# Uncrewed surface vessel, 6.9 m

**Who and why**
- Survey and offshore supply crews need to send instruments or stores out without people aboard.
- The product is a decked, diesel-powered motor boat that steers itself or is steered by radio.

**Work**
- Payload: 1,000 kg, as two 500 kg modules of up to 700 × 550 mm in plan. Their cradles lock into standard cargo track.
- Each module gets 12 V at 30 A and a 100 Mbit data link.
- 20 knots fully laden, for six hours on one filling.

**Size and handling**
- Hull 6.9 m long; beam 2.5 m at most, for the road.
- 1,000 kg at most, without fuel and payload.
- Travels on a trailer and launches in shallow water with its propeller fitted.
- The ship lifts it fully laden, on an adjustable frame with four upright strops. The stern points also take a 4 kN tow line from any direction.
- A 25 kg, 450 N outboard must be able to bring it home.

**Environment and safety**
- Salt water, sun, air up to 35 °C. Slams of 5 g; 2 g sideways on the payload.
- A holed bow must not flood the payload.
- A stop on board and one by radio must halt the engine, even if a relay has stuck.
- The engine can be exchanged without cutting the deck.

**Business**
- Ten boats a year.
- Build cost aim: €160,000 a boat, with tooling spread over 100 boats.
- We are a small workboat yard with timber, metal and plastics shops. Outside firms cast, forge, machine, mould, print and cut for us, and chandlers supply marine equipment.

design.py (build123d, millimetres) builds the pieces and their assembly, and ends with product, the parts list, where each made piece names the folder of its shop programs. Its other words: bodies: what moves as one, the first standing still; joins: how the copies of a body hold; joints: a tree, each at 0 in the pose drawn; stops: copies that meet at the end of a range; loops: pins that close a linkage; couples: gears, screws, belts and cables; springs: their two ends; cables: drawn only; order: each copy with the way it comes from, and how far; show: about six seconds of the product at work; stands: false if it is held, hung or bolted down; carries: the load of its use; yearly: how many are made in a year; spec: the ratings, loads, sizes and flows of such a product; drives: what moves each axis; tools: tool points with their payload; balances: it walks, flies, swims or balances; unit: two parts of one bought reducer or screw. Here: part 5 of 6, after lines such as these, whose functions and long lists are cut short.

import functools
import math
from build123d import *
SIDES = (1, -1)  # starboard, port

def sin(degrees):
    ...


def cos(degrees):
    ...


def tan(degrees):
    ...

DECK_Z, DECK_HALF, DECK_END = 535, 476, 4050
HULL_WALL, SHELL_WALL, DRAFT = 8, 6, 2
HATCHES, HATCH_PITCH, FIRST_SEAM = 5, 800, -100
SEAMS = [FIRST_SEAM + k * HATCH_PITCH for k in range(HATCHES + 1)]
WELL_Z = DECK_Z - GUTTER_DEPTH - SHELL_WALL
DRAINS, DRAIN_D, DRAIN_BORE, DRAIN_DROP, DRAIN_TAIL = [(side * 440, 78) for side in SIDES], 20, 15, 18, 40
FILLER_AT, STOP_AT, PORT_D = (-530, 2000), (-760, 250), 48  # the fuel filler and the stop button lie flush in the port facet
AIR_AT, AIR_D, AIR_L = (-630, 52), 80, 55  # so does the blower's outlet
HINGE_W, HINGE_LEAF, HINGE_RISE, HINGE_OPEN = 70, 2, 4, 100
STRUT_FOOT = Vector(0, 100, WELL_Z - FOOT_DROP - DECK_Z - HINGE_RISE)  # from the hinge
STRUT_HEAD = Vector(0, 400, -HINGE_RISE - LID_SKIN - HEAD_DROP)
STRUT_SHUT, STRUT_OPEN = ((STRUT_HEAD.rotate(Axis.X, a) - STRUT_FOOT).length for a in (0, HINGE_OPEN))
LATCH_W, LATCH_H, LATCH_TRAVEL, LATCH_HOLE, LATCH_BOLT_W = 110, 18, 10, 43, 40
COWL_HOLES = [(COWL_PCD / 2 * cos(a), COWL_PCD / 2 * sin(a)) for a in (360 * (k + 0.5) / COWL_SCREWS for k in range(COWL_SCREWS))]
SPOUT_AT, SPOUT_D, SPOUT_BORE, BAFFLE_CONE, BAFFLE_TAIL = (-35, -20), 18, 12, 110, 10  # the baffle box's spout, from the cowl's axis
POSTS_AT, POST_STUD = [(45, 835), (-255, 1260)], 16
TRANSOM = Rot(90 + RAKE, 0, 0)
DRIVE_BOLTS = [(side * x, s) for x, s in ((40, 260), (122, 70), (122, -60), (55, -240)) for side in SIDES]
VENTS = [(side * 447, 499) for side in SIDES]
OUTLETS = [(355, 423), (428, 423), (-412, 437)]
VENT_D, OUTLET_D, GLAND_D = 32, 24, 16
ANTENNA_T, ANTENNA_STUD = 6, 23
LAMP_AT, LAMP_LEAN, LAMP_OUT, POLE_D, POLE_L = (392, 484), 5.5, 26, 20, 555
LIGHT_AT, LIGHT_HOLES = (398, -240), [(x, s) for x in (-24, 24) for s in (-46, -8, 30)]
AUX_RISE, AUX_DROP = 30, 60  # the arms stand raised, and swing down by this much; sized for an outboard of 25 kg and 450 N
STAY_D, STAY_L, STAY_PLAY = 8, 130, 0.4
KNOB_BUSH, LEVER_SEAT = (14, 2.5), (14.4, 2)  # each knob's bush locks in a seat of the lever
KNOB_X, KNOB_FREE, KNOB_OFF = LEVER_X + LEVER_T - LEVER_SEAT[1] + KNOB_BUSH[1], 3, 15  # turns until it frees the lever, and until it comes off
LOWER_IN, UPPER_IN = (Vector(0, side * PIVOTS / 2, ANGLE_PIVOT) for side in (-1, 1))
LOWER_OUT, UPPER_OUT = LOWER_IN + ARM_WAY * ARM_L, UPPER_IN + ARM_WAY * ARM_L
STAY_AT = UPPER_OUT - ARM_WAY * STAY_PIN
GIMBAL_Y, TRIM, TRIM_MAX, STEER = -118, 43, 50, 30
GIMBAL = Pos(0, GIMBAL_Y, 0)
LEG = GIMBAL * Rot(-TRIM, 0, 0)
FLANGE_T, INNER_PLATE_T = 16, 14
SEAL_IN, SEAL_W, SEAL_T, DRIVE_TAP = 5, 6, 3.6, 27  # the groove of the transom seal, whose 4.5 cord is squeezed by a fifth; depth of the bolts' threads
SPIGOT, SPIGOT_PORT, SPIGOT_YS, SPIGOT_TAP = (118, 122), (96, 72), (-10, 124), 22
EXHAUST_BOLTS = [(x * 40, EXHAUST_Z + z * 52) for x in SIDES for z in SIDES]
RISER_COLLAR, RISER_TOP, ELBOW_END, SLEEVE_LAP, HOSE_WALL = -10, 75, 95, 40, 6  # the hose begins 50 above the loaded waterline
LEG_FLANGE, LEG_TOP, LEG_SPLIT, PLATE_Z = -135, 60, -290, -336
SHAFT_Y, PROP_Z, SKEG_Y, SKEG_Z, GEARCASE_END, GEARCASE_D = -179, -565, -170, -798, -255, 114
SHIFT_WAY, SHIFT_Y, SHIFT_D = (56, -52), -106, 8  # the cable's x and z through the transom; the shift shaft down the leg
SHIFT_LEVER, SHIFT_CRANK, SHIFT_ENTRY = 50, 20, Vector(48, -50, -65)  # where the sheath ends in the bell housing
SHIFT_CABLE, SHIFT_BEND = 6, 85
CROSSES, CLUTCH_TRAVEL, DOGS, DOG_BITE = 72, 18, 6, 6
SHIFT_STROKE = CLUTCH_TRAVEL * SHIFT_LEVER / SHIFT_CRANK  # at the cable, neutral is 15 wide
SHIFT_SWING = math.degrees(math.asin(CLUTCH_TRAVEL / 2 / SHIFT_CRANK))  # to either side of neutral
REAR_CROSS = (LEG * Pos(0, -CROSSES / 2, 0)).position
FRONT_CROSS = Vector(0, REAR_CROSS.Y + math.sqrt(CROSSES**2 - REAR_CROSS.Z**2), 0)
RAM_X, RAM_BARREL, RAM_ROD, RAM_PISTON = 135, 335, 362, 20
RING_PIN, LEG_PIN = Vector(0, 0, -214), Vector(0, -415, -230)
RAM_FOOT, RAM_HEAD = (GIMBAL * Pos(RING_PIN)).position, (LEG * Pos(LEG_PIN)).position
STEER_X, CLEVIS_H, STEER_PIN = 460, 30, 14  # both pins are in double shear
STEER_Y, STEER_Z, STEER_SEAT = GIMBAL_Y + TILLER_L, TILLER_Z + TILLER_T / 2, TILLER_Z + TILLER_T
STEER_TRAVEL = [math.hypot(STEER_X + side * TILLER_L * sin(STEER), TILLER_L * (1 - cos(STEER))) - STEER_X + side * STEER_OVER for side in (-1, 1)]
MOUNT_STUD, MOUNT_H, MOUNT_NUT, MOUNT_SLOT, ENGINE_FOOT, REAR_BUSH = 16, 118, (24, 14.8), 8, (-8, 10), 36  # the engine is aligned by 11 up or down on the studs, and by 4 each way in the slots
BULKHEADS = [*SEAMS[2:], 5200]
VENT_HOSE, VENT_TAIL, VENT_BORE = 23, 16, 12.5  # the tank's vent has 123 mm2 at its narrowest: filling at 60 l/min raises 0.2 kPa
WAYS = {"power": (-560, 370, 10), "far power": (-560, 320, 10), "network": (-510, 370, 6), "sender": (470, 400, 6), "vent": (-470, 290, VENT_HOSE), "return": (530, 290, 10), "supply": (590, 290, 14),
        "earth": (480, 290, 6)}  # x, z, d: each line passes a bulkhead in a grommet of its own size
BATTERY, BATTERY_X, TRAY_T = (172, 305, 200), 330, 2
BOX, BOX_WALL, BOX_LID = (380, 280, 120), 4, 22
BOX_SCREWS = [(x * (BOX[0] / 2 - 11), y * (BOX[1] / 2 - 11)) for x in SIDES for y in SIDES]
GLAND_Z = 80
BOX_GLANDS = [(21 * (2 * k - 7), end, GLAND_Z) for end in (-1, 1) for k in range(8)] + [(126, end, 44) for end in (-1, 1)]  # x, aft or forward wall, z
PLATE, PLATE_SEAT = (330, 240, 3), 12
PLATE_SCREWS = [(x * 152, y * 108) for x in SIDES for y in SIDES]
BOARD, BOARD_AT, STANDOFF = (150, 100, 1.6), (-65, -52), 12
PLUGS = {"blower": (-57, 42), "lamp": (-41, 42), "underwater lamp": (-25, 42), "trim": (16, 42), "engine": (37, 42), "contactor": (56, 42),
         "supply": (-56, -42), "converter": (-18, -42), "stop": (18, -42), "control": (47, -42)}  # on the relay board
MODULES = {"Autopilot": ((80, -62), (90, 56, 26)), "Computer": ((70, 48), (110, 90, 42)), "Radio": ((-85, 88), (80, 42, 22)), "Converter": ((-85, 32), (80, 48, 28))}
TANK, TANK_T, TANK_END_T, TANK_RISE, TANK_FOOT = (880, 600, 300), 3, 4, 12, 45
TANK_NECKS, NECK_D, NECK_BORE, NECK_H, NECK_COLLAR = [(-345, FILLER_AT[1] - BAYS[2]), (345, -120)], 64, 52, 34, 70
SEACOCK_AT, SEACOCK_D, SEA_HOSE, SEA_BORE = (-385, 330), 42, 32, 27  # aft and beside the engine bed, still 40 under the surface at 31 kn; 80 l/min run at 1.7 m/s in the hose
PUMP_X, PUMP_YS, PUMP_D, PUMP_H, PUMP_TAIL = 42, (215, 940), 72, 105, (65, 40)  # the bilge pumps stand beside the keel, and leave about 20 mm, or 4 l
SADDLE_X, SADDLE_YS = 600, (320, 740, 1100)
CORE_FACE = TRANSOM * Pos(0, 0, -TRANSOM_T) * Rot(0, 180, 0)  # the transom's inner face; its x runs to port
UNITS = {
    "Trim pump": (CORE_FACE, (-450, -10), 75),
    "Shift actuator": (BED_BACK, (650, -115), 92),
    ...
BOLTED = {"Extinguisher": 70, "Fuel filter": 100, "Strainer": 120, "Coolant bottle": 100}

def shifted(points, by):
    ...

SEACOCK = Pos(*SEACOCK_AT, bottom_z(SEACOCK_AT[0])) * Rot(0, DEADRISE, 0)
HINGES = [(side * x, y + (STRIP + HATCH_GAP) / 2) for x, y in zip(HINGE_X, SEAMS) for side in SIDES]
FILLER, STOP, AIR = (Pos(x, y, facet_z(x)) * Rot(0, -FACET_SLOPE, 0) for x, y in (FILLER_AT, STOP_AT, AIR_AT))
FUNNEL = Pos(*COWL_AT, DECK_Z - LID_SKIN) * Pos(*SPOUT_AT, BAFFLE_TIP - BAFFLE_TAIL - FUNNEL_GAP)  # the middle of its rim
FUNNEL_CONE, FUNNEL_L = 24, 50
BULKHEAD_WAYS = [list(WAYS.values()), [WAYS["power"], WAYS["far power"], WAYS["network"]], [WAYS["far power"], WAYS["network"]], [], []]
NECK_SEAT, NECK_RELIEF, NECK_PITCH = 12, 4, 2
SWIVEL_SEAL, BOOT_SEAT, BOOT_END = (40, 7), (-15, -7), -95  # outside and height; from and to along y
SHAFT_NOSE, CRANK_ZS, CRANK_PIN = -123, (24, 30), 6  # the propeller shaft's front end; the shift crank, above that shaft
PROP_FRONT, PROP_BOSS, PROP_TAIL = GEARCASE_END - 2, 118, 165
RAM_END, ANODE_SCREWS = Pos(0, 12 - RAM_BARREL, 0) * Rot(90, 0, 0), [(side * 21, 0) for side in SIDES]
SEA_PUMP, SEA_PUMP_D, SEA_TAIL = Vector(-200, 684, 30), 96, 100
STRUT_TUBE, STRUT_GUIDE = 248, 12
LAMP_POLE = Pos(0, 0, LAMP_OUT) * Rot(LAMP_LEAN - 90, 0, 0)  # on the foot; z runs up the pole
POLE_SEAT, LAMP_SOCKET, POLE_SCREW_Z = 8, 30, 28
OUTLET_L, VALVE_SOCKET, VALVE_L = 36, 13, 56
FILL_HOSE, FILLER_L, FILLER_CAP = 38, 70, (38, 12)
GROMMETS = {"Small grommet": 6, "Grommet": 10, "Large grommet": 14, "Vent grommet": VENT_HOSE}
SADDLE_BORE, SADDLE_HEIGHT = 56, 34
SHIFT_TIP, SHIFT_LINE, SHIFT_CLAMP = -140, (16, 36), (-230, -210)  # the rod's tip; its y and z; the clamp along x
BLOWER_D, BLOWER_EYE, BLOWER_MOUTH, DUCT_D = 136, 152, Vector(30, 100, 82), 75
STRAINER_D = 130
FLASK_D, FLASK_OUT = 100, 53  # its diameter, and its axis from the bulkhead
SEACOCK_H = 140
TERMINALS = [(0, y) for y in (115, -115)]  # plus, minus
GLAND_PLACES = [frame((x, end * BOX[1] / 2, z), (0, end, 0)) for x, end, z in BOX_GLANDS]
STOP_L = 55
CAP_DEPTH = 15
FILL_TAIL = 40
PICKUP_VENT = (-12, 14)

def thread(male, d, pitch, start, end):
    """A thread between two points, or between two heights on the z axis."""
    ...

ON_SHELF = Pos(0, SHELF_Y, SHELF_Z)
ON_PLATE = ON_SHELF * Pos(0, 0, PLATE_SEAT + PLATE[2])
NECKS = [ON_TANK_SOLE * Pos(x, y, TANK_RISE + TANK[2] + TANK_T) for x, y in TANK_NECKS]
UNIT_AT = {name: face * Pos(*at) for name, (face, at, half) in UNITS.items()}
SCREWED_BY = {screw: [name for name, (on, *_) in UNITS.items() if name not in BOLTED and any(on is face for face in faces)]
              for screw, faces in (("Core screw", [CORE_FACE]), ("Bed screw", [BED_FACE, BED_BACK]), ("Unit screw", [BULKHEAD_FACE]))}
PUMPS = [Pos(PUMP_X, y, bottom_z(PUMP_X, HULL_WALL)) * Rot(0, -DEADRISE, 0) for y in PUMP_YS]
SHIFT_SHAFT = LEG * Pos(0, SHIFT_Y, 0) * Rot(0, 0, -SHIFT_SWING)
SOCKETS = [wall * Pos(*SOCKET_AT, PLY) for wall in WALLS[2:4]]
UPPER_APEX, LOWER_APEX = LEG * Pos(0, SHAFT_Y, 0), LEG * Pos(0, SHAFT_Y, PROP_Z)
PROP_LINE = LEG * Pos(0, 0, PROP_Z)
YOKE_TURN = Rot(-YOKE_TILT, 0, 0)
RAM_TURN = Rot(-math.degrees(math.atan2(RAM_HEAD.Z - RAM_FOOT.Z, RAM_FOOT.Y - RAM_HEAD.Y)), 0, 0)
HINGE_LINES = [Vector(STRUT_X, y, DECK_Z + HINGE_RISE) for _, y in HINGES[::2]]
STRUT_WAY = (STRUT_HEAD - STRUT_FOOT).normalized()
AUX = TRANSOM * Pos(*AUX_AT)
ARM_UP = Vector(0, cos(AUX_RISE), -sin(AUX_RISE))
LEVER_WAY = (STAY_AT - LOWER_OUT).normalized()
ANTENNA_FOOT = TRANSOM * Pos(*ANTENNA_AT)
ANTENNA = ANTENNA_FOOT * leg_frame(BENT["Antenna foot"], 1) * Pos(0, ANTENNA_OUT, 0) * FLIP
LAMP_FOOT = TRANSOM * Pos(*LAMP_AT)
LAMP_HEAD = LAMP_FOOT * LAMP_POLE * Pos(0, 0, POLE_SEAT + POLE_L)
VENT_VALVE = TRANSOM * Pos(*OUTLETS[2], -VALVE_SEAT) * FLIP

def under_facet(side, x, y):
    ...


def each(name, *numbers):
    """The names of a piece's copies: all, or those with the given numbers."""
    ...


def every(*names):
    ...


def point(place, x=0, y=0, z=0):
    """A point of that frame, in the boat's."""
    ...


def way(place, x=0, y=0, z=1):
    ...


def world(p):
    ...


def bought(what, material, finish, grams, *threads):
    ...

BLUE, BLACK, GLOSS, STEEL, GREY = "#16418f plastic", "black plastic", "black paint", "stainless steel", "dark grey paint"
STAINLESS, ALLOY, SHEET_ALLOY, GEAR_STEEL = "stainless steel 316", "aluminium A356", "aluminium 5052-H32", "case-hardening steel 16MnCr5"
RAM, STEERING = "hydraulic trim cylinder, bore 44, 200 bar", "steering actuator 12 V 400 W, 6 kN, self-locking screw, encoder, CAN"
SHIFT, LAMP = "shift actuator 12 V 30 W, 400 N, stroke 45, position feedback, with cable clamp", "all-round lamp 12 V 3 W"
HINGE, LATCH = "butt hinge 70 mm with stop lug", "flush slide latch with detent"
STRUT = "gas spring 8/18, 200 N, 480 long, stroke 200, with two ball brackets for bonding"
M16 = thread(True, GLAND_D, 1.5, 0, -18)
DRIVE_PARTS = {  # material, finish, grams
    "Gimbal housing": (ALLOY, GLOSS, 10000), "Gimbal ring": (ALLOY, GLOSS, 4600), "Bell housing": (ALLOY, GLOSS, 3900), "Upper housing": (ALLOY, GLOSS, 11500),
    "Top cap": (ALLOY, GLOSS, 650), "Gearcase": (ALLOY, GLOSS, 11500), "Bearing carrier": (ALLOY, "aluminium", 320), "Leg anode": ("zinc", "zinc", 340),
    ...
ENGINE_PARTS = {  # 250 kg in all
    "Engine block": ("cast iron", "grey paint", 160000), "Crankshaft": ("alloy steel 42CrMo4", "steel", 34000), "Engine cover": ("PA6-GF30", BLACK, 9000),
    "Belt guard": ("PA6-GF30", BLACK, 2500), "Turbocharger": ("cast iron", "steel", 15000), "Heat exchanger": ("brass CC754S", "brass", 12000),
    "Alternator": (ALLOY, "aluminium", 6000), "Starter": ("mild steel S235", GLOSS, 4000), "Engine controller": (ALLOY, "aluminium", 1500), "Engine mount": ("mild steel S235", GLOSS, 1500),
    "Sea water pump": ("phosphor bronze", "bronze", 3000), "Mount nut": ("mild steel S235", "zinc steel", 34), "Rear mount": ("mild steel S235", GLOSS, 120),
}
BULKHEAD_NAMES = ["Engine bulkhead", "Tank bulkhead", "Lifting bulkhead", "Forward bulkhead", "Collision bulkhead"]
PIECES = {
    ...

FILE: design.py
    "Trim cylinder": bought(RAM, ALLOY, GLOSS, 1500, *[thread(False, 4, 0.7, point(RAM_END, x, y), point(RAM_END, x, y, -12)) for x, y in ANODE_SCREWS]),
    "Trim rod": bought(RAM, STAINLESS, "chrome", 1500), "Cylinder anode": bought(RAM, "zinc", "zinc", 200), "Trim bush": bought(RAM, "acetal (POM)", BLACK, 12),
    "Steering actuator": bought(STEERING, ALLOY, GREY, 7000), "Steering rod": bought(STEERING, STAINLESS, STEEL, 1100),
    "Shift actuator": bought(SHIFT, ALLOY, GREY, 1100), "Shift rod": bought(SHIFT, STAINLESS, STEEL, 55),
    "Trim pump": bought("trim pump 12 V 600 W with solenoids, check valves and reservoir", ALLOY, GLOSS, 5500),
    "Oil bottle": bought("gear oil bottle 0.5 l", "HDPE", "white plastic", 550), "Coolant bottle": bought("coolant bottle 1.5 l", "PP", "white plastic", 1200),
    "Blower": bought("radial blower 12 V 35 W for 75 mm duct", "PP", "white plastic", 900), "Bilge pump": bought("bilge pump 12 V 40 W with float switch", "ABS", "red plastic", 550),
    "Air outlet": bought("flush louvre for 75 mm duct with non-return flap", "ASA", BLACK, 55), "Level switch": bought("high water switch 12 V 1 A, IP68", "ABS", "white plastic", 60),
    "Bilge fuse box": bought("bilge pump fuse box 12 V, 2 x 5 A, with a running contact for each", "PBT-GF30", BLACK, 120),
    "Isolator": bought("battery isolator 12 V 300 A with main fuse", "PBT-GF30", "red plastic", 350),
    "Fuse block": bought("fuse block 12 V 200 A, 12 ways, with minus bar and charging relay", "PBT-GF30", BLACK, 900),
    "Contactor": bought("two-pole contactor 12 V 150 A, with outlets fused at 80, 50 and 5 A", "PBT-GF30", BLACK, 450), "Extinguisher": bought("automatic clean agent extinguisher 2 kg for 2.3 m3, with pressure switch, normally closed, 12 V 5 A", "mild steel S235", "red paint", 3500),
    "Fuel filter": bought("fuel filter with water trap and shut-off valve", ALLOY, "white paint", 1100), "Strainer": bought("raw water strainer 32 mm", "PP", "grey plastic", 1100),
    "Payload socket": bought("payload socket 12 V 30 A with Ethernet, IP67", "PA6", BLACK, 200),
    "Water inlet": bought("scoop inlet M42x1.5 with grille", "phosphor bronze", "bronze", 600, thread(True, SEACOCK_D, 1.5, 0, -32)),
    "Seacock": bought("flanged seacock M42x1.5 with 32 mm hose tail", "phosphor bronze", "bronze", 1700, thread(False, SEACOCK_D, 1.5, 0, 30)),
    "Fill tail": bought("tank cap M64x2 with gasket and 38 mm hose tail", "PA6", BLACK, 80, thread(False, NECK_D, NECK_PITCH, 0, -CAP_DEPTH)),
    "Deck filler": bought("flush diesel deck filler M48x1.5 for 38 mm hose", "PA6-GF30", BLACK, 70, thread(True, PORT_D, 1.5, 0, -26), thread(False, FILLER_CAP[0], 2, 2, 2 - FILLER_CAP[1])),
    "Filler cap": bought("flush filler cap M38x2 with O-ring", "PA6-GF30", BLACK, 18, thread(True, FILLER_CAP[0], 2, 2, 2 - FILLER_CAP[1])),
    "Vent valve": bought("tank vent valve M24x1.5 with float and flame gauze", "acetal (POM)", BLACK, 35, thread(False, OUTLET_D, 1.5, 0, VALVE_SOCKET)),
    "Cargo rail": bought("cargo track 34 x 13 x 760, anodised", "aluminium 6061-T6", "aluminium", 560),
    "Limber valve": bought("bulkhead drain 25 mm with non-return flap", "ABS", "white plastic", 10), "Inspection hatch": bought("inspection hatch 250 mm with O-ring", "ABS", "white plastic", 380),
    "Fuel pickup": bought("fuel pick-up M64x2 with gasket, return, vent and level sender", "PA6", BLACK, 400, thread(False, NECK_D, NECK_PITCH, 0, -CAP_DEPTH)),
    "Battery": bought("sealed AGM battery 12 V 90 Ah", "PP", BLACK, 25000),
    "Rod sleeve": bought("soft hose 6 x 12", "rubber EPDM", "black rubber", 19),
    "Control box": bought("die-cast enclosure 380 x 280 x 142, IP67", "aluminium A380", "light grey paint", 3000,  # its 31 W warm it by 12 K
                          *[thread(False, 4, 0.7, (*p, top), (*p, top - 10)) for points, top in ((BOX_SCREWS, BOX[2]), (PLATE_SCREWS, PLATE_SEAT)) for p in points]),
    "Control box lid": bought("die-cast enclosure lid 380 x 280 with seal", "aluminium A380", "light grey paint", 1400),
    "Stop button": bought("recessed emergency stop button M48x1.5, normally closed, 12 V 5 A, IP68", "PA6", "red plastic", 70, thread(True, PORT_D, 1.5, 0, -26)),
    "Autopilot": bought("autopilot 5 V 3 W with inertial unit, satellite receiver and CAN", "ABS", "orange plastic", 120),
    "Computer": bought("fanless computer 12 V 15 W", "aluminium 6061-T6", GREY, 600), "Radio": bought("data radio 12 V 8 W with remote stop receiver, contact 5 A", "aluminium 6061-T6", "aluminium", 150),
    "Converter": bought("isolated DC converter 12 V to 12 V and 5 V, 60 W", "aluminium 6061-T6", "aluminium", 200),
    "Gland": bought("cable gland M16x1.5", "PA6", BLACK, 10, M16),
    **{name: bought(f"sealing grommet 32 mm, bore {bore}", "rubber NBR", "black rubber", 8) for name, bore in GROMMETS.items()},
    "Cable saddle": bought("bonded cable saddle 56 mm", "PA6", "white plastic", 25),
    "Satellite antenna": bought("satellite antenna, stud mount", "ASA", BLACK, 350, M16), "Position antenna": bought("GNSS antenna, stud mount", "ASA", BLACK, 180, M16),
    "Tube antenna": bought("radio antenna 64 x 443, stud mount", "ASA", "#eeeee4 plastic", 600, thread(True, 12, 1.75, 0, -ANTENNA_STUD)),
    "Lamp foot": bought("lamp pole mount 20 mm", "PA6-GF30", BLACK, 110, thread(False, 6, 1, *[point(LAMP_POLE, 0, y, POLE_SCREW_Z) for y in (-16, -POLE_D / 2)])),
    "Lamp body": bought(LAMP, "PA6", BLACK, 90), "Lamp cluster": bought(LAMP, "PC", "#8c2836 plastic", 30), "Lamp lens": bought(LAMP, "PC", "clear", 30),
    "Underwater lamp": bought("underwater lamp 12 V 20 W", "PA6-GF30", "dark grey plastic", 250),
    "Vent": bought("through-hull M32x1.5", "acetal (POM)", BLACK, 20, thread(True, VENT_D, 1.5, 0, -24)),
    "Outlet": bought("through-hull M24x1.5", "acetal (POM)", "white plastic", 20, thread(True, OUTLET_D, 1.5, 0, -36)),
    "Stern eye": bought("lifting eye bolt M12x75, 500 kg in any direction", STAINLESS, STEEL, 170, thread(True, 12, 1.75, -30, -75)),
    "Clamp knob": bought("star knob M8 with protruding stainless bush", "PA6-GF30", BLACK, 30, thread(False, STAY_D, 1.25, -KNOB_BUSH[1], 22)),
    "Hinge base": bought(HINGE, STAINLESS, STEEL, 45), "Hinge leaf": bought(HINGE, STAINLESS, STEEL, 35),
    **{name: bought(STRUT, STAINLESS, STEEL, grams) for name, grams in (("Strut foot", 130), ("Strut rod", 120), ("Strut tube", 150), ("Strut head", 100))},
    "Gutter drain": bought("flush drain M20x1.5", "acetal (POM)", BLACK, 5, thread(True, DRAIN_D, 1.5, 0, -16)),
    "Drain elbow": bought("elbow M20x1.5 with 19 mm hose tail", "acetal (POM)", BLACK, 22, thread(False, DRAIN_D, 1.5, 0, -11)),
    "Latch case": bought(LATCH, "PA6-GF30", BLACK, 60), "Latch bolt": bought(LATCH, "PA6-GF30", BLACK, 12),
}
for name, material in (("Gland nut", "PA6"), ("Vent nut", "acetal (POM)"), ("Outlet nut", "acetal (POM)"), ("Facet nut", "acetal (POM)")):
    PIECES[name].update(material=material, finish=BLACK)
PIECES["Gimbal housing"]["threads"] = [thread(False, 10, 1.5, point(TRANSOM, x, s), point(TRANSOM, x, s, DRIVE_TAP)) for x, s in DRIVE_BOLTS]
PIECES["Gimbal housing"]["threads"] += [thread(False, 8, 1.25, (x, SPIGOT_YS[1], z), (x, SPIGOT_YS[1] - SPIGOT_TAP, z)) for x, z in EXHAUST_BOLTS]
PIECES["Engine mount"]["threads"] = [thread(True, MOUNT_STUD, 2, 44, MOUNT_H)]
PIECES["Mount nut"]["threads"] = [thread(False, MOUNT_STUD, 2, 0, MOUNT_NUT[1])]
PIECES["Trim pin"]["threads"] = [thread(True, 12, 1.75, (side * (RAM_X + 21), 0, 0), (side * (RAM_X + 39), 0, 0)) for side in SIDES]
PIECES["Propeller shaft"]["threads"] = [thread(True, 18, 1.5, *[(0, PROP_FRONT - y, 0) for y in (PROP_BOSS + 8, PROP_TAIL)])]
PIECES["Tank neck"]["threads"] = [thread(True, NECK_D, NECK_PITCH, NECK_SEAT + NECK_RELIEF, NECK_H)]

AFT_GLANDS, FORWARD_GLANDS = ([k + 1 for k, (x, wall, z) in enumerate(BOX_GLANDS) if wall == end] for end in (-1, 1))
FOOT_NUT, *LID_NUTS = each("Gland nut")[len(BOX_GLANDS):]
LID_NAMES = every("Engine hatch", "Antenna hatch", "Bay hatch")
LID_EXTRAS = [every("Cowl", "Baffle box", "Cowl screw", "Cowl nut"), every("Satellite antenna", "Position antenna", "Blanking screw", "Blanking nut") + LID_NUTS, [], [], []]
BODIES = {
    "hull": ["Lower hull-1"],
    "gimbal": every("Gimbal ring", "Swivel shaft", "Lower pin", "Tiller", "Hinge pin", "Trim sender") + ["Trim pin-1"]
              + each("Trim washer", 1, 2) + each("Trim nut", 1, 2),
    "leg": every("Bell housing", "Upper housing", "Top cap", "Gearcase", "Leg anode", "Bearing carrier", "Water pump", "Leg stud", "Cap screw", "Gearcase bolt", "Oil plug", "Pinion bearing",
                 "Shaft bearing", "Gear bearing", "Needle bearing", "Nose bearing", "Carrier bearing", "Shaft seal", "Shift seal", "Joint bellows rear", "Exhaust bellows rear")
           + ["Trim pin-2"] + each("Trim washer", 3, 4) + each("Trim nut", 3, 4),
    "propeller": every("Propeller shaft", "Propeller", "Spline washer", "Tab washer", "Propeller nut"),
    "clutch": ["Dog clutch-1"], "shift spool": ["Shift spool-1"], "shift shaft": ["Shift shaft-1"], "ahead gear": ["Ahead gear-1"], "astern gear": ["Astern gear-1"],
    "vertical shaft": every("Vertical shaft", "Upper gear", "Lower pinion"), "pinion": every("Pinion shaft", "Upper pinion"),
    "crankshaft": ["Crankshaft-1"], "input shaft": ["Input shaft-1"], "front cross": ["Joint cross-1"], "centre yoke": ["Centre yoke-1"], "rear cross": ["Joint cross-2"],
    **{end.lower(): [f"{end}-1", f"Steering pin-{k}", f"Steering washer-{k}", f"Steering nut-{k}"] for k, end in enumerate(("Steering actuator", "Steering rod"), 1)},
    "shift rod": ["Shift rod-1"],
    **{f"trim cylinder {k}": [f"Trim cylinder-{k}", f"Cylinder anode-{k}", *each("Anode screw", 2 * k - 1, 2 * k)] for k in (1, 2)},
    **{f"trim rod {k}": [f"Trim rod-{k}", f"Trim bush-{k}"] for k in (1, 2)},
    **{f"hatch {k + 1}": [LID_NAMES[k], *each("Hinge leaf", 2 * k + 1, 2 * k + 2), *each("Hinge screw", *range(21 + 4 * k, 25 + 4 * k)), f"Strut head-{k + 1}", f"Gasket-{k + 1}", *LID_EXTRAS[k]]
       for k in range(HATCHES)},
    **{f"{body} {k + 1}": [f"{piece}-{k + 1}"] for k in range(HATCHES) for body, piece in (("latch", "Latch bolt"), ("strut rod", "Strut rod"), ("strut tube", "Strut tube"))},
    "upper arm": ["Bracket arm-1", *every("Stay rod", "Stay spacer", "Stay nut")], "lower arm": ["Bracket arm-2"], "knob 1": ["Clamp knob-1"], "knob 2": ["Clamp knob-2"],
    "carrier": [*each("Bracket angle", 3, 4), *every("Motor pad", "Pad washer", "Pad screw", "Pad nut", "Lever bolt"), "Pivot bolt-3", *each("Pivot nut", 3, 4), *each("Pivot sleeve", 3, 4)],
    "lever": every("Bracket lever", "Lever grip", "Grip screw"),
}

X, Y, Z = Vector(1, 0, 0), Vector(0, 1, 0), Vector(0, 0, 1)
LEG_AHEAD, LEG_UP, YOKE_PIN, RAM_OUT = way(LEG, 0, 1, 0), way(LEG), way(YOKE_TURN), way(RAM_TURN, 0, -1, 0)
OUTBOARD = way(TRANSOM)


def ram_length(trim):
    return (point(Rot(-trim, 0, 0), *LEG_PIN) - RING_PIN).length - (RAM_HEAD - RAM_FOOT).length


def joint(name, kind, on, at, axis, moves=None, **more):
    return {"name": name, "type": kind, "on": on, "moves": moves or name, "at": world(at), "axis": list(axis), **more}


def loop(first, second, at, axis, **more):
    return {"between": [first, second], "at": world(at), "axis": list(axis), **more}


KNOBS_OUT = {f"knob {k}": 360 * KNOB_FREE for k in (1, 2)}
JOINTS = [
    joint("steer", "hinge", "hull", point(GIMBAL), Z, "gimbal", range=[-STEER, STEER]),
    joint("trim", "hinge", "gimbal", point(GIMBAL), -X, "leg", range=[-TRIM, TRIM_MAX - TRIM]),
    joint("propeller", "hinge", "leg", point(LOWER_APEX), LEG_AHEAD),
    joint("clutch", "slide", "propeller", point(LOWER_APEX), LEG_AHEAD, range=[0, CLUTCH_TRAVEL]),
    joint("shift spool", "slide", "leg", point(PROP_LINE, 0, SHAFT_NOSE - 20), LEG_AHEAD, range=[0, CLUTCH_TRAVEL]),
    joint("shift shaft", "hinge", "leg", point(SHIFT_SHAFT, 0, 0, PLATE_Z), LEG_UP, range=[0, 2 * SHIFT_SWING]),
    joint("ahead gear", "hinge", "leg", point(LOWER_APEX, 0, -28), LEG_AHEAD),
    joint("astern gear", "hinge", "leg", point(LOWER_APEX, 0, 28), LEG_AHEAD),
    joint("vertical shaft", "hinge", "leg", point(UPPER_APEX, 0, 0, -53), LEG_UP),
    joint("pinion", "hinge", "leg", point(LEG, 0, -110), LEG_AHEAD),
    joint("crankshaft", "hinge", "hull", (0, 500, 0), Y, after={"trim": -TRIM, "steer": 0}),
    joint("input shaft", "slide", "crankshaft", (0, 150, 0), Y, range=[-6, 5]),
    joint("front cross", "hinge", "input shaft", FRONT_CROSS, X),
    joint("centre yoke", "hinge", "front cross", FRONT_CROSS, YOKE_PIN),
    joint("rear cross", "hinge", "centre yoke", REAR_CROSS, YOKE_PIN),
    joint("steering actuator", "hinge", "hull", (STEER_X, STEER_Y, STEER_Z), Z),
    joint("steering rod", "slide", "steering actuator", (150, STEER_Y, STEER_Z), -X, range=STEER_TRAVEL),
    joint("shift", "slide", "hull", point(UNIT_AT["Shift actuator"], -70, *SHIFT_LINE), Y, "shift rod", range=[0, SHIFT_STROKE]),
    *[j for k, side in zip((1, 2), SIDES) for j in (
        joint(f"trim cylinder {k}", "hinge", "gimbal", RAM_FOOT + X * side * RAM_X, -X),
        joint(f"trim rod {k}", "slide", f"trim cylinder {k}", RAM_FOOT + X * side * RAM_X + RAM_OUT * 310, RAM_OUT, range=[ram_length(0) - 1, ram_length(TRIM_MAX) + 1]))],
    *[j for k in range(HATCHES) for j in (
        joint(f"latch {k + 1}", "slide", "hull", (0, SEAMS[k + 1], DECK_Z - 6), Y, range=[0, LATCH_TRAVEL], holds_by=[f"Latch case-{k + 1}", f"Latch bolt-{k + 1}"]),
        joint(f"hatch {k + 1}", "hinge", "hull", (0, HINGES[2 * k][1], DECK_Z + HINGE_RISE), X, range=[0, HINGE_OPEN], after={f"latch {k + 1}": LATCH_TRAVEL},
              holds_by=[f"Strut tube-{k + 1}", f"Strut rod-{k + 1}"]),  # it is the gas, not friction, that holds the lid against its stop, with 15 N m
        joint(f"strut rod {k + 1}", "hinge", "hull", HINGE_LINES[k] + STRUT_FOOT, X),  # both ends are balls, which turn in one plane only
        joint(f"strut tube {k + 1}", "slide", f"strut rod {k + 1}", HINGE_LINES[k] + STRUT_HEAD - STRUT_WAY * (STRUT_TUBE - STRUT_GUIDE), STRUT_WAY, range=[-1, STRUT_OPEN - STRUT_SHUT]))],
    joint("bracket", "hinge", "hull", point(AUX, *UPPER_IN), X, "upper arm", range=[0, AUX_DROP], after=KNOBS_OUT, holds_by=["Clamp knob-1", "Bracket lever-1"]),
    *[joint(name, "screw", "upper arm", point(AUX, *STAY_AT) + X * side * (KNOB_X + 5), X * side, pitch=1.25, range=[0, 360 * KNOB_OFF], comes_out=True)
      for name, side in zip(KNOBS_OUT, SIDES)],
    joint("lower arm", "hinge", "hull", point(AUX, *LOWER_IN), X),
    joint("carrier", "hinge", "upper arm", point(AUX, *UPPER_OUT), X),
    joint("lever", "hinge", "carrier", point(AUX, *LOWER_OUT), X),
]
LOOPS = [
    *[loop("rear cross", "pinion", REAR_CROSS + X * side * 28, X) for side in SIDES],  # a trunnion in each ear
    loop("steering rod", "gimbal", (0, STEER_Y, STEER_Z), Z),
    loop("shift spool", "shift shaft", point(SHIFT_SHAFT, SHIFT_CRANK, 0, PROP_Z), LEG_UP, type="slot", along=list(X)),
    *[loop(f"trim rod {k}", "leg", RAM_HEAD + X * side * RAM_X, X) for k, side in zip((1, 2), SIDES)],
    *[loop(f"strut tube {k}", f"hatch {k}", hinge + STRUT_HEAD, X) for k, hinge in enumerate(HINGE_LINES, 1)],
    loop("lower arm", "carrier", point(AUX, *LOWER_OUT), X),
    loop("lever", "upper arm", point(AUX, *STAY_AT), X, type="slot", along=list(way(AUX, *LEVER_WAY))),
]
# The deck's lips and the bulkheads are bedded in bonding paste; what a hand reaches is also filleted and taped. Every fitting and screw through skin, deck or lid is bedded in polyurethane
# sealant, which also fills the lamps' cable holes; screws without a lock nut take threadlocker. None of these is drawn
JOINS = [
    *[["Lower hull-1", name, "glue"] for name in ["Upper shell-1", "Transom core-1", *every("Starboard bed", "Port bed", "Stringer", "Bilge pump", "Chafe guard", *BULKHEAD_NAMES)]],
    ["Transom core-1", "Transom core-2", "glue"], *[["Port bed-1", name, "glue"] for name in every("Mount pad", "Shelf pad")],
    *[["Upper shell-1", name, "glue"] for name in every("Tread", "Cable saddle", "Strut foot", "Air outlet", *BULKHEAD_NAMES)],
    *[[lid, name, "glue"] for piece in ("Gasket", "Strut head") for lid, name in zip(LID_NAMES, each(piece))],
    *[["Lifting bulkhead-1", name, "glue"] for name in each("Eye plate")], *[["Tank sole-1", name, "glue"] for name in each("Tank bearer")],
    *[[tray, name, "glue"] for k, tray in enumerate(each("Battery tray")) for name in each("Battery pad", 2 * k + 1, 2 * k + 2)],
    *[[sole, name, "glue"] for k, sole in enumerate(every("Tank sole", "Sole")) for name in each("Stringer", 2 * k + 1, 2 * k + 2)],
    *[[wall, name, "glue"] for wall, name in zip(every(*BULKHEAD_NAMES), each("Limber valve"))], ["Forward bulkhead-1", "Inspection hatch-1", "glue"],
    *[[f"{name}-{k}", f"{wall}-1", "snap"] for name, bore in GROMMETS.items()
      for k, wall in enumerate((wall for wall, ways in zip(BULKHEAD_NAMES, BULKHEAD_WAYS) for *_, d in ways if d == bore), 1)],
    *[["Tank body-1", name, "weld"] for name in every("Tank end", "Tank top", "Tank baffle")],  # TIG
    *[["Tank top-1", name, "weld"] for name in every("Tank end", "Tank neck", "Tank baffle")],
    *[["Mounting plate-1", name, "press"] for name in each("Standoff")],  # self-clinching; their heads aren't drawn
    ["Lamp pole-1", "Lamp body-1", "glue"],
    ["Exhaust sleeve-1", "Turbocharger-1", "press"], *[[clip, "Exhaust sleeve-1", "clamp"] for clip in each("Exhaust clip")],  # the hose is pushed up over the elbow's bead, and then clipped at both ends
    *[[eye, bush, "press"] for eye, bush in zip(each("Trim rod"), each("Trim bush"))],
]


def put(names, *path, travel=None):
    """One step: the copies, and the way out of their place."""
    step = {"put": [names] if isinstance(names, str) else names}
    if len(path) > 1:
        return {**step, "path": [list(move) for move in path]}
    return {**step, "from": list(path[0]), "travel": travel or 120} if path else step


def group(name, *steps):
    return {"group": name, "steps": list(steps)}


def unit_steps(name, screw, k):
    copy, out = UNIT_COPIES[name], way(UNIT_AT[name])
    return [put([copy, "Shift rod-1"] if name == "Shift actuator" else copy, out, travel=40), put(each(screw, 2 * k + 1, 2 * k + 2), out, travel=150)]


UNIT_COPIES = {**{name: f"{name}-1" for name in UNITS}, "Start isolator": "Isolator-1", "Service isolator": "Isolator-2"}
HOSE_DOWN = {"Exhaust sleeve-1": [0, 0, -SLEEVE_LAP - 2]}  # slid down its pipe while the engine goes in
ANTENNA_UP, POLE_UP, BOTTOM_UP = way(ANTENNA), way(LAMP_HEAD), way(SEACOCK)
ORDER = [
    put("Lower hull-1"),
    put("Transom core-1", -OUTBOARD), put("Transom core-2", -OUTBOARD),
    put(every("Starboard bed", "Port bed"), Z, travel=900), put(every(*BULKHEAD_NAMES), Z, travel=900), put(each("Stringer"), Z, travel=900),
    put(every("Mount pad", "Shelf pad"), Z, travel=900),
    put(every(*GROMMETS), -Y, travel=30), put(each("Limber valve"), -Y, travel=40),
    put("Water inlet-1", -BOTTOM_UP), put("Seacock-1", BOTTOM_UP),
    put(each("Vent"), OUTBOARD), put(each("Vent nut"), -OUTBOARD), put(each("Outlet"), OUTBOARD), put(each("Outlet nut"), -OUTBOARD), put("Vent valve-1", -OUTBOARD),
    put("Underwater lamp-1", OUTBOARD), put(each("Light screw"), OUTBOARD),
    put(each("Stern eye"), OUTBOARD), put(each("Backing plate"), -OUTBOARD), put(each("Eye nut"), -OUTBOARD),
    put(each("Gland")[-1], OUTBOARD), put(FOOT_NUT, -OUTBOARD),
    put("Antenna foot-1", OUTBOARD), put("Lamp foot-1", OUTBOARD), put(each("Foot screw"), OUTBOARD), put(each("Foot nut"), -OUTBOARD),
    group("upper arm", put("Bracket arm-1"), put(each("Pivot sleeve", 1, 3), X), put(each("Stay nut"), -way(AUX, *ARM_UP)), put("Stay rod-1", -X, travel=140),
          put("Stay spacer-1", X), put("Stay spacer-2", -X)),
    group("linkage", put("Bracket arm-2"), put(each("Pivot sleeve", 2, 4), X), put(each("Bracket spring"), way(AUX, *ARM_UP)), put("@upper arm", way(AUX, *ARM_UP)),
          put("Bracket angle-1", X), put("Bracket angle-2", -X), put(each("Pivot bolt", 1, 2), X), put(each("Pivot nut", 1, 2), -X)),
    put("@linkage", OUTBOARD), put(each("Bracket bolt"), OUTBOARD), put(each("Backing strip"), -OUTBOARD), put(each("Bracket washer"), -OUTBOARD), put(each("Bracket nut"), -OUTBOARD),
    put(every(*DRIVE_PARTS), -Y, travel=500),
    put("Inner plate-1", Y, travel=250), put(each("Transom washer"), -OUTBOARD), put(each("Transom bolt"), -OUTBOARD * 220, Z * 900),
    *[step for screw, names in SCREWED_BY.items() for k, name in enumerate(names) for step in unit_steps(name, screw, k)],
    put(each("Bilge pump"), Z, travel=60), put("Exhaust pipe-1", Y), put(each("Exhaust bolt"), Y), put("Exhaust sleeve-1", Z, travel=60),
    put("Steering bracket-1", -OUTBOARD), put(each("Steering screw"), -OUTBOARD),
    put(every("Steering actuator", "Steering rod"), Y), put(each("Steering pin"), Z), put(each("Steering washer"), -Z, travel=20), put(each("Steering nut"), -Z, travel=20),
    {**put(every(*ENGINE_PARTS), Y * 105, Z * 900), "aside": HOSE_DOWN},
    {**put(each("Exhaust clip")), "in_place": "opened"},  # each band is run out of its worm, and laid round the hose
    *[put(each(name, *numbers), Z * 65, X * side * 140, Z * 700) for name in ("Mount washer", "Mount screw") for side, numbers in ((1, (1, 2)), (-1, (3, 4)))],
    put(each("Rear mount bolt"), Z, travel=60), put("Drip funnel-1", Z), put(each("Funnel screw"), -OUTBOARD, travel=45),
    group("tank", put("Tank body-1"), put(each("Tank baffle"), Z, travel=320), put("Tank end-1", X), put("Tank end-2", -X), put("Tank top-1", Z), put(each("Tank neck"), Z),
          put(every("Fill tail", "Fuel pickup"), Z, travel=350), put(each("Tank bearer"), -Z), put("Tank sole-1", -Z),
          put(each("Tank bolt"), Z), put(each("Tank washer"), -Z), put(each("Tank nut"), -Z)),
    put("@tank", Z, travel=900), put(each("Sole screw"), Z, travel=60), put(each("Sole"), Z, travel=900), put(each("Cargo rail"), Z), put(each("Rail screw"), Z, travel=80),
    put(every(*BOLTED), -Y, travel=40), put(each("Unit bolt"), -Y), put(each("Unit washer"), Y, travel=30), put(each("Unit nut"), Y, travel=30),
    put(each("Forward eye"), Z, travel=150), put(each("Eye plate", 1, 2), -Y), put(each("Eye plate", 3, 4), Y), put(each("Forward eye bolt"), -Y), put(each("Forward eye nut"), Y),
    put("Inspection hatch-1", -Y, travel=40), put(each("Payload socket"), -Y), put(each("Socket screw"), -Y),
    group("controls", put("Mounting plate-1"), put(each("Standoff"), -Z), put(every("Relay board", *MODULES), Z), put(every("Board screw", "Module screw"), Z)),
    group("shelf", put("Shelf-1"), put("Control box-1", Z), put(each("Box foot screw"), Z), put(each("Gland", *AFT_GLANDS), -Y), put(each("Gland", *FORWARD_GLANDS), Y),
          put(each("Gland nut", *AFT_GLANDS), Y, travel=30), put(each("Gland nut", *FORWARD_GLANDS), -Y, travel=30), put("@controls", Z, travel=150), put(each("Plate screw"), Z, travel=150),
          put("Control box lid-1", Z), put(each("Lid screw"), Z), put(each("Battery tray"), Z), put(each("Battery pad"), Z), put(each("Battery"), Z), put(each("Rod sleeve"), Z, travel=220),
          put(each("Clamp bar"), Z), put(each("Battery rod"), Z, travel=260),
          put(each("Battery washer"), -Z), put(each("Battery nut", 1, 2, 3, 4), -Z), put(each("Battery nut", 5, 6, 7, 8), Z)),
    put("@shelf", -Y * 110, Z * 900), put(each("Shelf screw"), Z, travel=60),
    group("engine lid", put("Engine hatch-1"), put("Gasket-1", -Z), put("Cowl-1", Z), put("Baffle box-1", -Z), put(each("Cowl screw"), -Z),
          *[put(copy, Z * 7, Vector(hole)) for copy, hole in zip(each("Cowl nut"), COWL_HOLES)]),
    group("antenna lid", put("Antenna hatch-1"), put("Gasket-2", -Z), put(every("Satellite antenna", "Position antenna", "Blanking screw"), Z), put(LID_NUTS + each("Blanking nut"), -Z)),
    *[group(f"bay lid {k}", put(f"Bay hatch-{k}"), put(f"Gasket-{k + 2}", -Z)) for k in (1, 2, 3)],
    group("deck", put("Upper shell-1"), put(each("Cable saddle"), -Z), put(each("Tread"), Z), put(each("Gutter drain"), Z), put(each("Drain elbow"), -Z),
          put(every("Deck filler", "Stop button", "Air outlet"), way(FILLER)), put(each("Facet nut"), -way(FILLER), travel=80), put("Filler cap-1", way(FILLER)),
          put(each("Splice plate"), -Z), put("Deck bridge-1", Z), put(each("Splice screw"), Z), put(each("Splice nut"), -Z),
          put("@engine lid", Z, travel=150), put("@antenna lid", Z), *[put(f"@bay lid {k}", Z) for k in (1, 2, 3)],
          *[put([f"Hinge base-{k}", f"Hinge leaf-{k}"], Z) for k in range(1, len(HINGES) + 1)], put(each("Hinge screw"), Z),
          *[put([f"Latch case-{k}", f"Latch bolt-{k}"], Z) for k in range(1, HATCHES + 1)], put(each("Latch screw"), Z),
          *[put([f"Strut {part}-{k}" for part in ("foot", "rod", "tube", "head")], *([-Y * 25, -Z * 120] if k == 1 else [-Z])) for k in range(1, HATCHES + 1)]),
    put("@deck", Z, travel=200),
    put(each("Chafe guard"), OUTBOARD),
    *[put([f"Trim cylinder-{k}", f"Cylinder anode-{k}", f"Trim rod-{k}", f"Trim bush-{k}"], X * side, travel=70) for k, side in zip((1, 2), SIDES)],
    put(each("Anode screw"), RAM_OUT, travel=25),
    put(each("Trim washer", 1, 3), X), put(each("Trim washer", 2, 4), -X), put(each("Trim nut", 1, 3), X), put(each("Trim nut", 2, 4), -X),
    *[put(f"{name}-1", -LEG_AHEAD, travel=200) for name in ("Propeller", "Spline washer", "Tab washer", "Propeller nut")],
    put("Tube antenna-1", ANTENNA_UP), put("Antenna nut-1", -ANTENNA_UP * 20, -X * 80),
    put("Lamp pole-1", POLE_UP), put("Pole screw-1", way(LAMP_HEAD, 0, -1, 0)), put(every("Lamp body", "Lamp cluster", "Lamp lens"), POLE_UP),

    group("pad", put("Motor pad-1"), put(each("Bracket angle", 3, 4), -OUTBOARD), put(each("Pad washer"), OUTBOARD), put(each("Pad screw"), OUTBOARD), put(each("Pad nut"), -OUTBOARD)),
    put("@pad", OUTBOARD), put("Pivot bolt-3", X, travel=105), put("Pivot nut-3", -X),
    put("Bracket lever-1", X, travel=40), put("Lever grip-1", -X), put("Bracket lever-2", -X),
    put("Grip screw-1", X, travel=40), put("Grip screw-2", -X), put("Lever bolt-1", X, travel=115), put("Pivot nut-4", -X), put("Clamp knob-1", X, travel=40), put("Clamp knob-2", -X),
]


# ================================================================ cables and hoses
def cable(d, finish, *route, bend=3.5):
    """A run from corner to corner, rounded to that many diameters. A body's name goes before the corners that it carries."""
    body, bodies, corners = "hull", [], []
    for item in route:
        if isinstance(item, str):
            body = item
        else:
            bodies.append(body)
            corners.append(Vector(item))
    legs = [b - a for a, b in zip(corners, corners[1:])]
    room = [leg.length * (0.98 if k in (0, len(legs) - 1) else 0.49) for k, leg in enumerate(legs)]
    through = [(bodies[0], corners[0], legs[0])]
    for k, (before, after) in enumerate(zip(legs, legs[1:])):
        reach = min(max(bend * d * tan(before.get_angle(after) / 2), d), room[k], room[k + 1])
        through += [(bodies[k + 1], corners[k + 1] + leg.normalized() * reach * sign, leg) for leg, sign in ((before, -1), (after, 1))]
    through.append((bodies[-1], corners[-1], legs[-1]))
    return {"d": d, "finish": finish, "through": [[on, world(at), list(heading.normalized())] for on, at, heading in through]}


def lane(side, slot, start, end):
    """Through the saddles under a facet: nine places round their bore, three in its middle."""
    radius, angle = (19.5, 40 * slot) if slot < 9 else (5, 120 * slot)
    x, _, z = point(under_facet(side, SADDLE_X, 0), 0, 0, SADDLE_HEIGHT)
    return [(x + radius * cos(angle), y, z + radius * sin(angle)) for y in (start, end)]


def lead(place, x, y, z, out=50, along=Z):
    """A terminal in that frame, and the corner at which its lead first turns."""
    return [point(place, x, y, z), point(place, x, y, z) + way(place, *along) * out]


def back(corners):
    return corners[::-1]


def on_wall(name, x, z, depth, out=90):
    return lead(UNIT_AT[name], x, z, depth, out)


def plug(name, top=GLAND_Z):
    mouth = STANDOFF - PLATE[2] + BOARD[2] + (7 if name == "control" else 12)
    return lead(ON_PLATE, *shifted([PLUGS[name]], BOARD_AT)[0], mouth, top - PLATE_SEAT - PLATE[2] - mouth)


def port(name, x, y, top=GLAND_Z):
    at, (_, _, height) = MODULES[name]
    return lead(ON_PLATE, at[0] + x, at[1] + y, height, top - PLATE_SEAT - PLATE[2] - height)


def gland(number, out=60):
    """From inside the control box out through that gland."""
    return [point(ON_SHELF * GLAND_PLACES[number - 1], 0, 0, z) for z in (-38, out)]


def through_wall(k, name, before, after):
    x, z, _ = WAYS[name]
    return [(x, BULKHEADS[k] + y, z) for y in (before, after)]


def skin_fitting(at, length, out):
    return back(lead(TRANSOM, *at, -length, out, -Z))


def post(side, k):
    return point(ON_SHELF, side * BATTERY_X + TERMINALS[k][0], TERMINALS[k][1], TRAY_T + BATTERY[2] + 18)


def battery_plus(side, isolator):
    terminal, corner = lead(UNIT_AT[isolator], 0, -36, 26, 48, -Y)
    return cable(12, RED, post(side, 0), (*list(post(side, 0))[:2], corner.Z), corner, terminal)


def to_lid(number, slot, source, antenna, d):
    """A loop hangs beside the hinge of the second hatch."""
    x, y = antenna
    return cable(d, RUBBER, *source, *gland(number, 45), (0, 1425 - 8 * slot, 170), *lane(-1, slot, 1200, 960), (-400, 940 - 8 * slot, 400), (-380, 940 - 8 * slot, 200),
                 "hatch 2", (-300 + 8 * slot, 890, 200), (-280 + 8 * slot, 890, 492), (x, y, 492), (x, y, DECK_Z - 18))


def fuel_port(x, y=0, out=95):
    return lead(NECKS[1], x, y, NECK_H + 34, out)


RED, RUBBER, WHITE, BRAID = "red plastic", "black rubber", "white plastic", "stainless steel"
PUMP, FUSES = UNIT_AT["Trim pump"], UNIT_AT["Fuse block"]
SHIFTER, BILGE_FUSES = UNIT_AT["Shift actuator"], UNIT_AT["Bilge fuse box"]
SHEATH = point(SHIFTER, SHIFT_CLAMP[0], *SHIFT_LINE)
SHIFT_RUNS = [cable(SHIFT_CABLE, RUBBER, "shift rod", point(SHIFTER, SHIFT_TIP, *SHIFT_LINE), "hull", SHEATH, SHEATH - Y * 40, *[(x, 180, SHIFT_WAY[1]) for x in (SHEATH.X, SHIFT_WAY[0])],
                    (SHIFT_WAY[0], BOOT_END, SHIFT_WAY[1]), bend=SHIFT_BEND / SHIFT_CABLE),
              cable(SHIFT_CABLE, RUBBER, "leg", point(LEG, *SHIFT_ENTRY), "shift shaft", point(SHIFT_SHAFT, SHIFT_LEVER, 0, SHIFT_ENTRY.Z))]
AERIAL_COIL = [point(ANTENNA, 50 * cos(45 + 90 * k), 50 * sin(45 + 90 * k), 16 + 1.6 * k) for k in range(19)]
# Rails:
#   start, 12 V, 250 A: start battery, isolator, starter; the alternator (150 A) feeds it, and the charging relay links it to the service rail.
#   service, 12 V, 200 A: service battery, isolator, fuse block. Own fuses: each payload socket (40 A, cable 2 x 6 mm2), control box (15 A).
#   bilge, 12 V, 10 A: straight from the service battery, ahead of its isolator, through the bilge fuse box (2 x 5 A) to both pumps, each with its float switch.
#   drives, 12 V, 120 A: from the fuse block through the contactor and its fuses to steering (40 A, own driver, CAN), trim pump (60 A, solenoids) and shift (3 A, own driver).
#   logic, 12 V and 5 V, 60 W: the converter feeds autopilot, computer and radio; the computer feeds the satellite antenna.
# The computer's Ethernet cable carries two 100 Mbit links of two pairs each: one ends in the first payload socket, and the other runs on from there to the second.
# The relay board switches contactor and ignition, start, trim up and down, blower, pole lamp and underwater lamp. It has six fuses: converter 7.5 A; lamps' coils and
# autopilot's outputs 1 A; stop loop 5 A; blower 5 A; pole lamp 1 A; underwater lamp 3 A. The stop button, the extinguisher's pressure switch and the radio's stop receiver
# carry the feed of ignition, contactor, start and trim itself (3.2 A at most), and the coils of their relays and of the blower's: a stop cuts them even past a welded relay.
# The autopilot reads back the loop and the ignition's feed. Trim sender, tank sender, shift feedback, high water switch, the pumps' running contacts and CAN end there too.
# Apart from the single cores between batteries, engine, fuse block and contactor, and the tank's earth, every cable has its return in the same sheath.
# Terminal boots, ties, hose tails and the small hoses' clips (two on each sea water hose) aren't drawn
CABLES = [
    battery_plus(1, "Start isolator"),
    battery_plus(-1, "Service isolator"),
    cable(12, RED, *lead(UNIT_AT["Start isolator"], 15, 36, 26, 50, Y), (350, 1330, 376), *lane(1, 4, 1220, 620), (400, 520, 80), (182, 520, 80), (182, 420, 80)),  # starter
    cable(12, RUBBER, post(1, 1), post(1, 1) + Z * 60, (400, 900, 210), (400, 700, 80), (130, 700, 80)),  # engine earth
    cable(12, RED, (300, 610, 220), (300, 400, 220), (182, 380, 190), (182, 380, 106)),  # alternator
    cable(12, RED, point(UNIT_AT["Service isolator"], 36, 0, 26), point(FUSES, -82.5, 0, 26)),
    cable(12, RUBBER, post(-1, 1), post(-1, 1) + Z * 50, (-180, 1300, 190), *back(lead(FUSES, -60, -55, 26, 45, -Y))),  # minus bar
    cable(12, RUBBER, *lead(FUSES, 60, -55, 26, 45, -Y), (-60, post(1, 1).Y, 146), post(1, 1) + (-9, 0, -7)),  # common minus
    cable(12, RED, *lead(FUSES, 60, 55, 14, 42, Y), *back(lead(UNIT_AT["Start isolator"], -15, 36, 14, 61, Y))),  # charging link
    *[cable(12, finish, point(FUSES, 82.5, z, 26), point(UNIT_AT["Contactor"], -32, z, 26)) for finish, z in ((RED, 15), (RUBBER, -15))],
    cable(12, RUBBER, *on_wall("Contactor", 15, 15, 62), *lane(1, 6, 1200, 250), (390, 246, STEER_Z), "steering actuator", (390, 150, STEER_Z), (390, STEER_Y + 62, STEER_Z)),
    cable(14, RUBBER, *on_wall("Contactor", 15, -15, 62, 110), *lane(1, 8, 1180, 220), *back(lead(PUMP, 0, 50, 92, 90))),
    cable(7, RUBBER, *on_wall("Contactor", -15, 0, 62), *lane(1, 3, 1150, 1060), (500, 1020, 430), (425, 800, 330), (410, 760, 0), (420, 740, -115), *back(lead(SHIFTER, 30, 0, 56, 60))),
    *[cable(5, finish, post(-1, k) + (-9, 0, -7), post(-1, k) + (-110 + 20 * k, 0, -7), *back(lead(BILGE_FUSES, 20 * k, -10, 40, 40))) for k, finish in enumerate((RED, RUBBER))],
    *[cable(6, RUBBER, *lead(BILGE_FUSES, -22 + 12 * k, 10, 40, 130), *route, *back(lead(pump, 0, 0, PUMP_H, out)))
      for k, (pump, out, route) in enumerate(zip(PUMPS, (22, 120), ([(-462, 990, 170), (-225, 970, -40), (-225, 900, -206), (-225, 300, -206)], [(-450, 975, 185), (-200, 950, -40)])))],
    cable(5, RUBBER, *port("Autopilot", 38, -20, 66), (140, 1250, -15), *gland(18, 45), (100, 1460, 130), (-200, 1445, 170), *back(lead(BILGE_FUSES, 33, 0, 22, 60, X))),  # pumps running
    cable(5, RUBBER, *port("Autopilot", 20, -20, 60), *gland(17, 70), (150, 985, -30), (233, 925, -60), *back(lead(UNIT_AT["Level switch"], 0, 30, 18, 90, Y))),  # high water
    cable(10, RUBBER, *on_wall("Fuse block", -60, 35, 48, 70), (-420, 1385, 350), *through_wall(0, "power", -110, 1380), *back(lead(SOCKETS[0], -12, 33, 20, 80, Y))),
    cable(6, RUBBER, *port("Computer", -30, 0), *gland(13, 50), (21, 1430, 215), (-400, 1340, 370), *through_wall(0, "network", -90, 1410),
          *back(lead(SOCKETS[0], 12, 33, 20, 60, Y))),  # Ethernet
    cable(10, RUBBER, *lead(FUSES, -70, 55, 30, 40, Y), *through_wall(0, "far power", -60, 2280), *back(lead(SOCKETS[1], 0, 33, 20, 80, Y))),
    cable(6, RUBBER, *lead(SOCKETS[0], -33, -8, 22, 45, -X), (-440, 3025, 225), *through_wall(2, "network", -75, 600), *back(lead(SOCKETS[1], 14, 33, 20, 60, Y))),  # Ethernet
    cable(8, RUBBER, *plug("supply"), *gland(9, 83), point(FUSES, -27, -55, 26)),
    cable(6, RUBBER, *plug("contactor"), *gland(11, 55), (105, 1450, 180), point(UNIT_AT["Contactor"], -15, -35, 44)),
    cable(6, RUBBER, *plug("blower"), *gland(1), *lane(-1, 7, 960, 260), (-640, 200, 130), (-560, 75, 20), *back(lead(UNIT_AT["Blower"], 0, -28, 22, 60, -Y))),
    cable(4, RUBBER, *plug("lamp"), *gland(2, 50), (-60, 1040, 120), *lane(1, 2, 1000, 200), *back(lead(LAMP_FOOT, 0, 0, LAMP_OUT, 70, -Z)), point(LAMP_HEAD), bend=3),
    cable(6, RUBBER, *plug("underwater lamp"), *gland(3), (-20, 1025, 110), *lane(1, 7, 985, 250), (540, 235, -20), *back(lead(TRANSOM, *LIGHT_AT, 0, 150, -Z))),
    cable(6, RUBBER, *plug("trim"), *gland(4, 70), (20, 1010, 100), *lane(1, 0, 970, 200), *back(lead(PUMP, -30, 0, 96, 60))),
    cable(7, RUBBER, *plug("engine"), *gland(5, 80), (60, 995, 90), *lane(1, 5, 955, 560), (300, 480, 330), (180, 480, 330)),
    cable(6, RUBBER, *port("Autopilot", -25, 15), *gland(6, 90), (100, 980, 80), *lane(1, 9, 940, 520), (300, 440, 330), (180, 440, 330)),  # CAN
    cable(6, RUBBER, (180, 350, 300), (380, 350, 300), (365, 220, STEER_Z), "steering actuator", (365, 170, STEER_Z), (365, STEER_Y + 62, STEER_Z)),  # CAN
    cable(5, RUBBER, *port("Autopilot", 5, 15), *gland(7, 135), (200, 945, 0), (430, 820, -60), (465, 700, -115), *back(lead(SHIFTER, 0, 0, 56, 70))),  # shift feedback
    cable(5, RUBBER, *port("Autopilot", 35, 15), *gland(8, 100), (190, 965, 80), *lane(1, 10, 925, 230), (260, 190, 130), *back(lead(CORE_FACE, -100, 120, INNER_PLATE_T))),  # trim sender
    cable(6, RUBBER, *port("Autopilot", 30, -10), *gland(15, 50), (200, 1425, 200), (240, 1410, 400), *through_wall(0, "sender", -90, 70), *back(fuel_port(14, 14, 140))),  # tank sender
    to_lid(12, 2, port("Autopilot", -30, -10), POSTS_AT[1], 5),
    to_lid(14, 4, port("Computer", 15, -10), POSTS_AT[0], 6),
    cable(5, WHITE, *port("Radio", 0, -19), *gland(10, 45), (-105, 1420, 200), *lane(1, 11, 1150, 150), *back(lead(ANTENNA_FOOT, 0, 0, 42, 120, -Z)),
          point(ANTENNA_FOOT, 50, 0, 42), point(ANTENNA, 44, -8, 8), *AERIAL_COIL, point(ANTENNA, 0, -34.5, 46), bend=7),
    cable(6, RED, *plug("stop", 92), *gland(16, 40), (150, 1400, 230), (200, 1380, 435), *back(lead(UNIT_AT["Extinguisher"], 155, 0, FLASK_OUT, 50, X))),  # stop loop
    cable(6, RED, *lead(UNIT_AT["Extinguisher"], 140, 0, FLASK_OUT + 14, 70), (-200, 1360, 440), *lane(-1, 10, 1200, 260), (-640, 230, 220), *back(lead(STOP, 0, 0, -STOP_L, 45, -Z))),
    cable(4, RED, *plug("stop", 66), *back(port("Radio", 30, 0, 66))),
    cable(4, RUBBER, *plug("control", 62), *back(port("Autopilot", -35, -20, 62))),
    cable(4, RED, *plug("converter", 66), *back(port("Converter", -10, -15, 66))),
    *[cable(4, RED, *port("Converter", x, 10, top), *back(port(name, *at, top))) for name, x, at, top in (("Radio", -25, (-25, 0), 64), ("Computer", 10, (-45, 25), 72), ("Autopilot", 30, (-15, -20), 64))],
    *[cable(4, RUBBER, *port("Computer", *start, 96), *back(port(name, *at, 96))) for name, start, at in (("Radio", (-45, 35), (15, 10)), ("Autopilot", (0, -35), (10, -20)))],
    {**SHIFT_RUNS[0], "through": SHIFT_RUNS[0]["through"] + SHIFT_RUNS[1]["through"]},  # push-pull cable; its sheath is held at the actuator and in the bell housing
    # diesel: fill, supply, return, and the tank's vent, which drains back to the tank from its swan neck
    cable(FILL_HOSE + 10, RUBBER, point(FILLER, 0, 0, -FILLER_L), point(NECKS[0], 0, 0, NECK_H + FILL_TAIL + 56), point(NECKS[0], 0, 0, NECK_H + FILL_TAIL), bend=3),
    cable(14, RUBBER, *fuel_port(16, -8), *through_wall(0, "supply", 140, -51), point(UNIT_AT["Fuel filter"], 0, 42, 51)),
    cable(14, RUBBER, *on_wall("Fuel filter", 0, 20, 96), (470, 900, 120), (420, 560, 140), (130, 560, 140)),
    cable(10, RUBBER, *fuel_port(0, -8), *through_wall(0, "return", 120, -150), (470, 950, 170), (440, 590, 170), (130, 590, 170)),
    cable(VENT_HOSE, RUBBER, *fuel_port(*PICKUP_VENT, 75), *through_wall(0, "vent", 90, -50), (-470, 560, 380), (-486, 380, 500), (-486, 220, 500), (-492, 80, 455),
          *back(lead(VENT_VALVE, 0, 0, VALVE_L, 32)), bend=3),
    cable(6, "green plastic", (TANK[0] / 2 + TANK_END_T, 1700, 100), (490, 1700, 100), *through_wall(0, "earth", 110, -150), (500, 950, 200), (490, 730, 90), (380, 730, 110), (130, 730, 110)),  # the tank's earth
    # sea water, coolant, gear oil, bilge, rain, air
    cable(SEA_HOSE + 8, RUBBER, *lead(SEACOCK, 0, 0, HULL_WALL + SEACOCK_H, 120), (-612, 700, -25), (-612, 1000, -25), *back(on_wall("Strainer", -32, 29, STRAINER_D, 130)), bend=3),
    cable(SEA_HOSE + 8, RUBBER, *on_wall("Strainer", 32, 29, STRAINER_D, 300), *back(lead(Pos(SEA_PUMP), -SEA_TAIL, 0, 0, 190, -X)), bend=3),
    cable(10, RUBBER, *lead(UNIT_AT["Coolant bottle"], 0, -85, 48, 45, -Y), (-740, 1250, -40), (-680, 900, 0), (-520, 560, 150), (-450, 560, 165), (-387, 560, 165)),
    cable(8, RUBBER, *lead(UNIT_AT["Oil bottle"], 0, -60, 45, 70, -Y), *back(lead(CORE_FACE, 95, 120, INNER_PLATE_T, 36))),
    cable(22, WHITE, *lead(PUMPS[0], PUMP_TAIL[0], 0, PUMP_TAIL[1], 105, X), (215, 215, 20), (335, 195, 130), (340, 155, 360), *skin_fitting(OUTLETS[0], 36, 90)),
    cable(22, WHITE, *lead(PUMPS[1], PUMP_TAIL[0], 0, PUMP_TAIL[1], 95, X), (195, 925, 100), (520, 890, 230), (520, 200, 290), *skin_fitting(OUTLETS[1], 36, 80)),
    *[cable(22, RUBBER, *lead(Pos(*drain, WELL_Z), 0, -DRAIN_TAIL, -DRAIN_DROP, 50, -Y), *skin_fitting(vent, 24, 14), bend=3) for drain, vent in zip(DRAINS, VENTS)],  # the gutters' drains
    cable(SPOUT_D + 6, RUBBER, *lead(FUNNEL, 0, 0, -FUNNEL_L, 40, -Z), (-365, 75, 170), (-365, 130, -40), (-350, 200, -260), bend=3),  # spray, to the bilge
    # The blower draws 150 m3/h from over the batteries and blows it overboard, so the cowl's air sweeps the whole bay. It runs on after the engine, and keeps the bay within 11 K of the air outside
    cable(DUCT_D + 3, "grey plastic", (-485, 1040, 235), (-545, 800, 260), *back(lead(UNIT_AT["Blower"], 0, 0, BLOWER_EYE, 300)), bend=3),
    cable(DUCT_D + 3, "grey plastic", *lead(UNIT_AT["Blower"], *BLOWER_MOUTH, 80, Y), point(AIR, 0, 0, -AIR_L), bend=3),
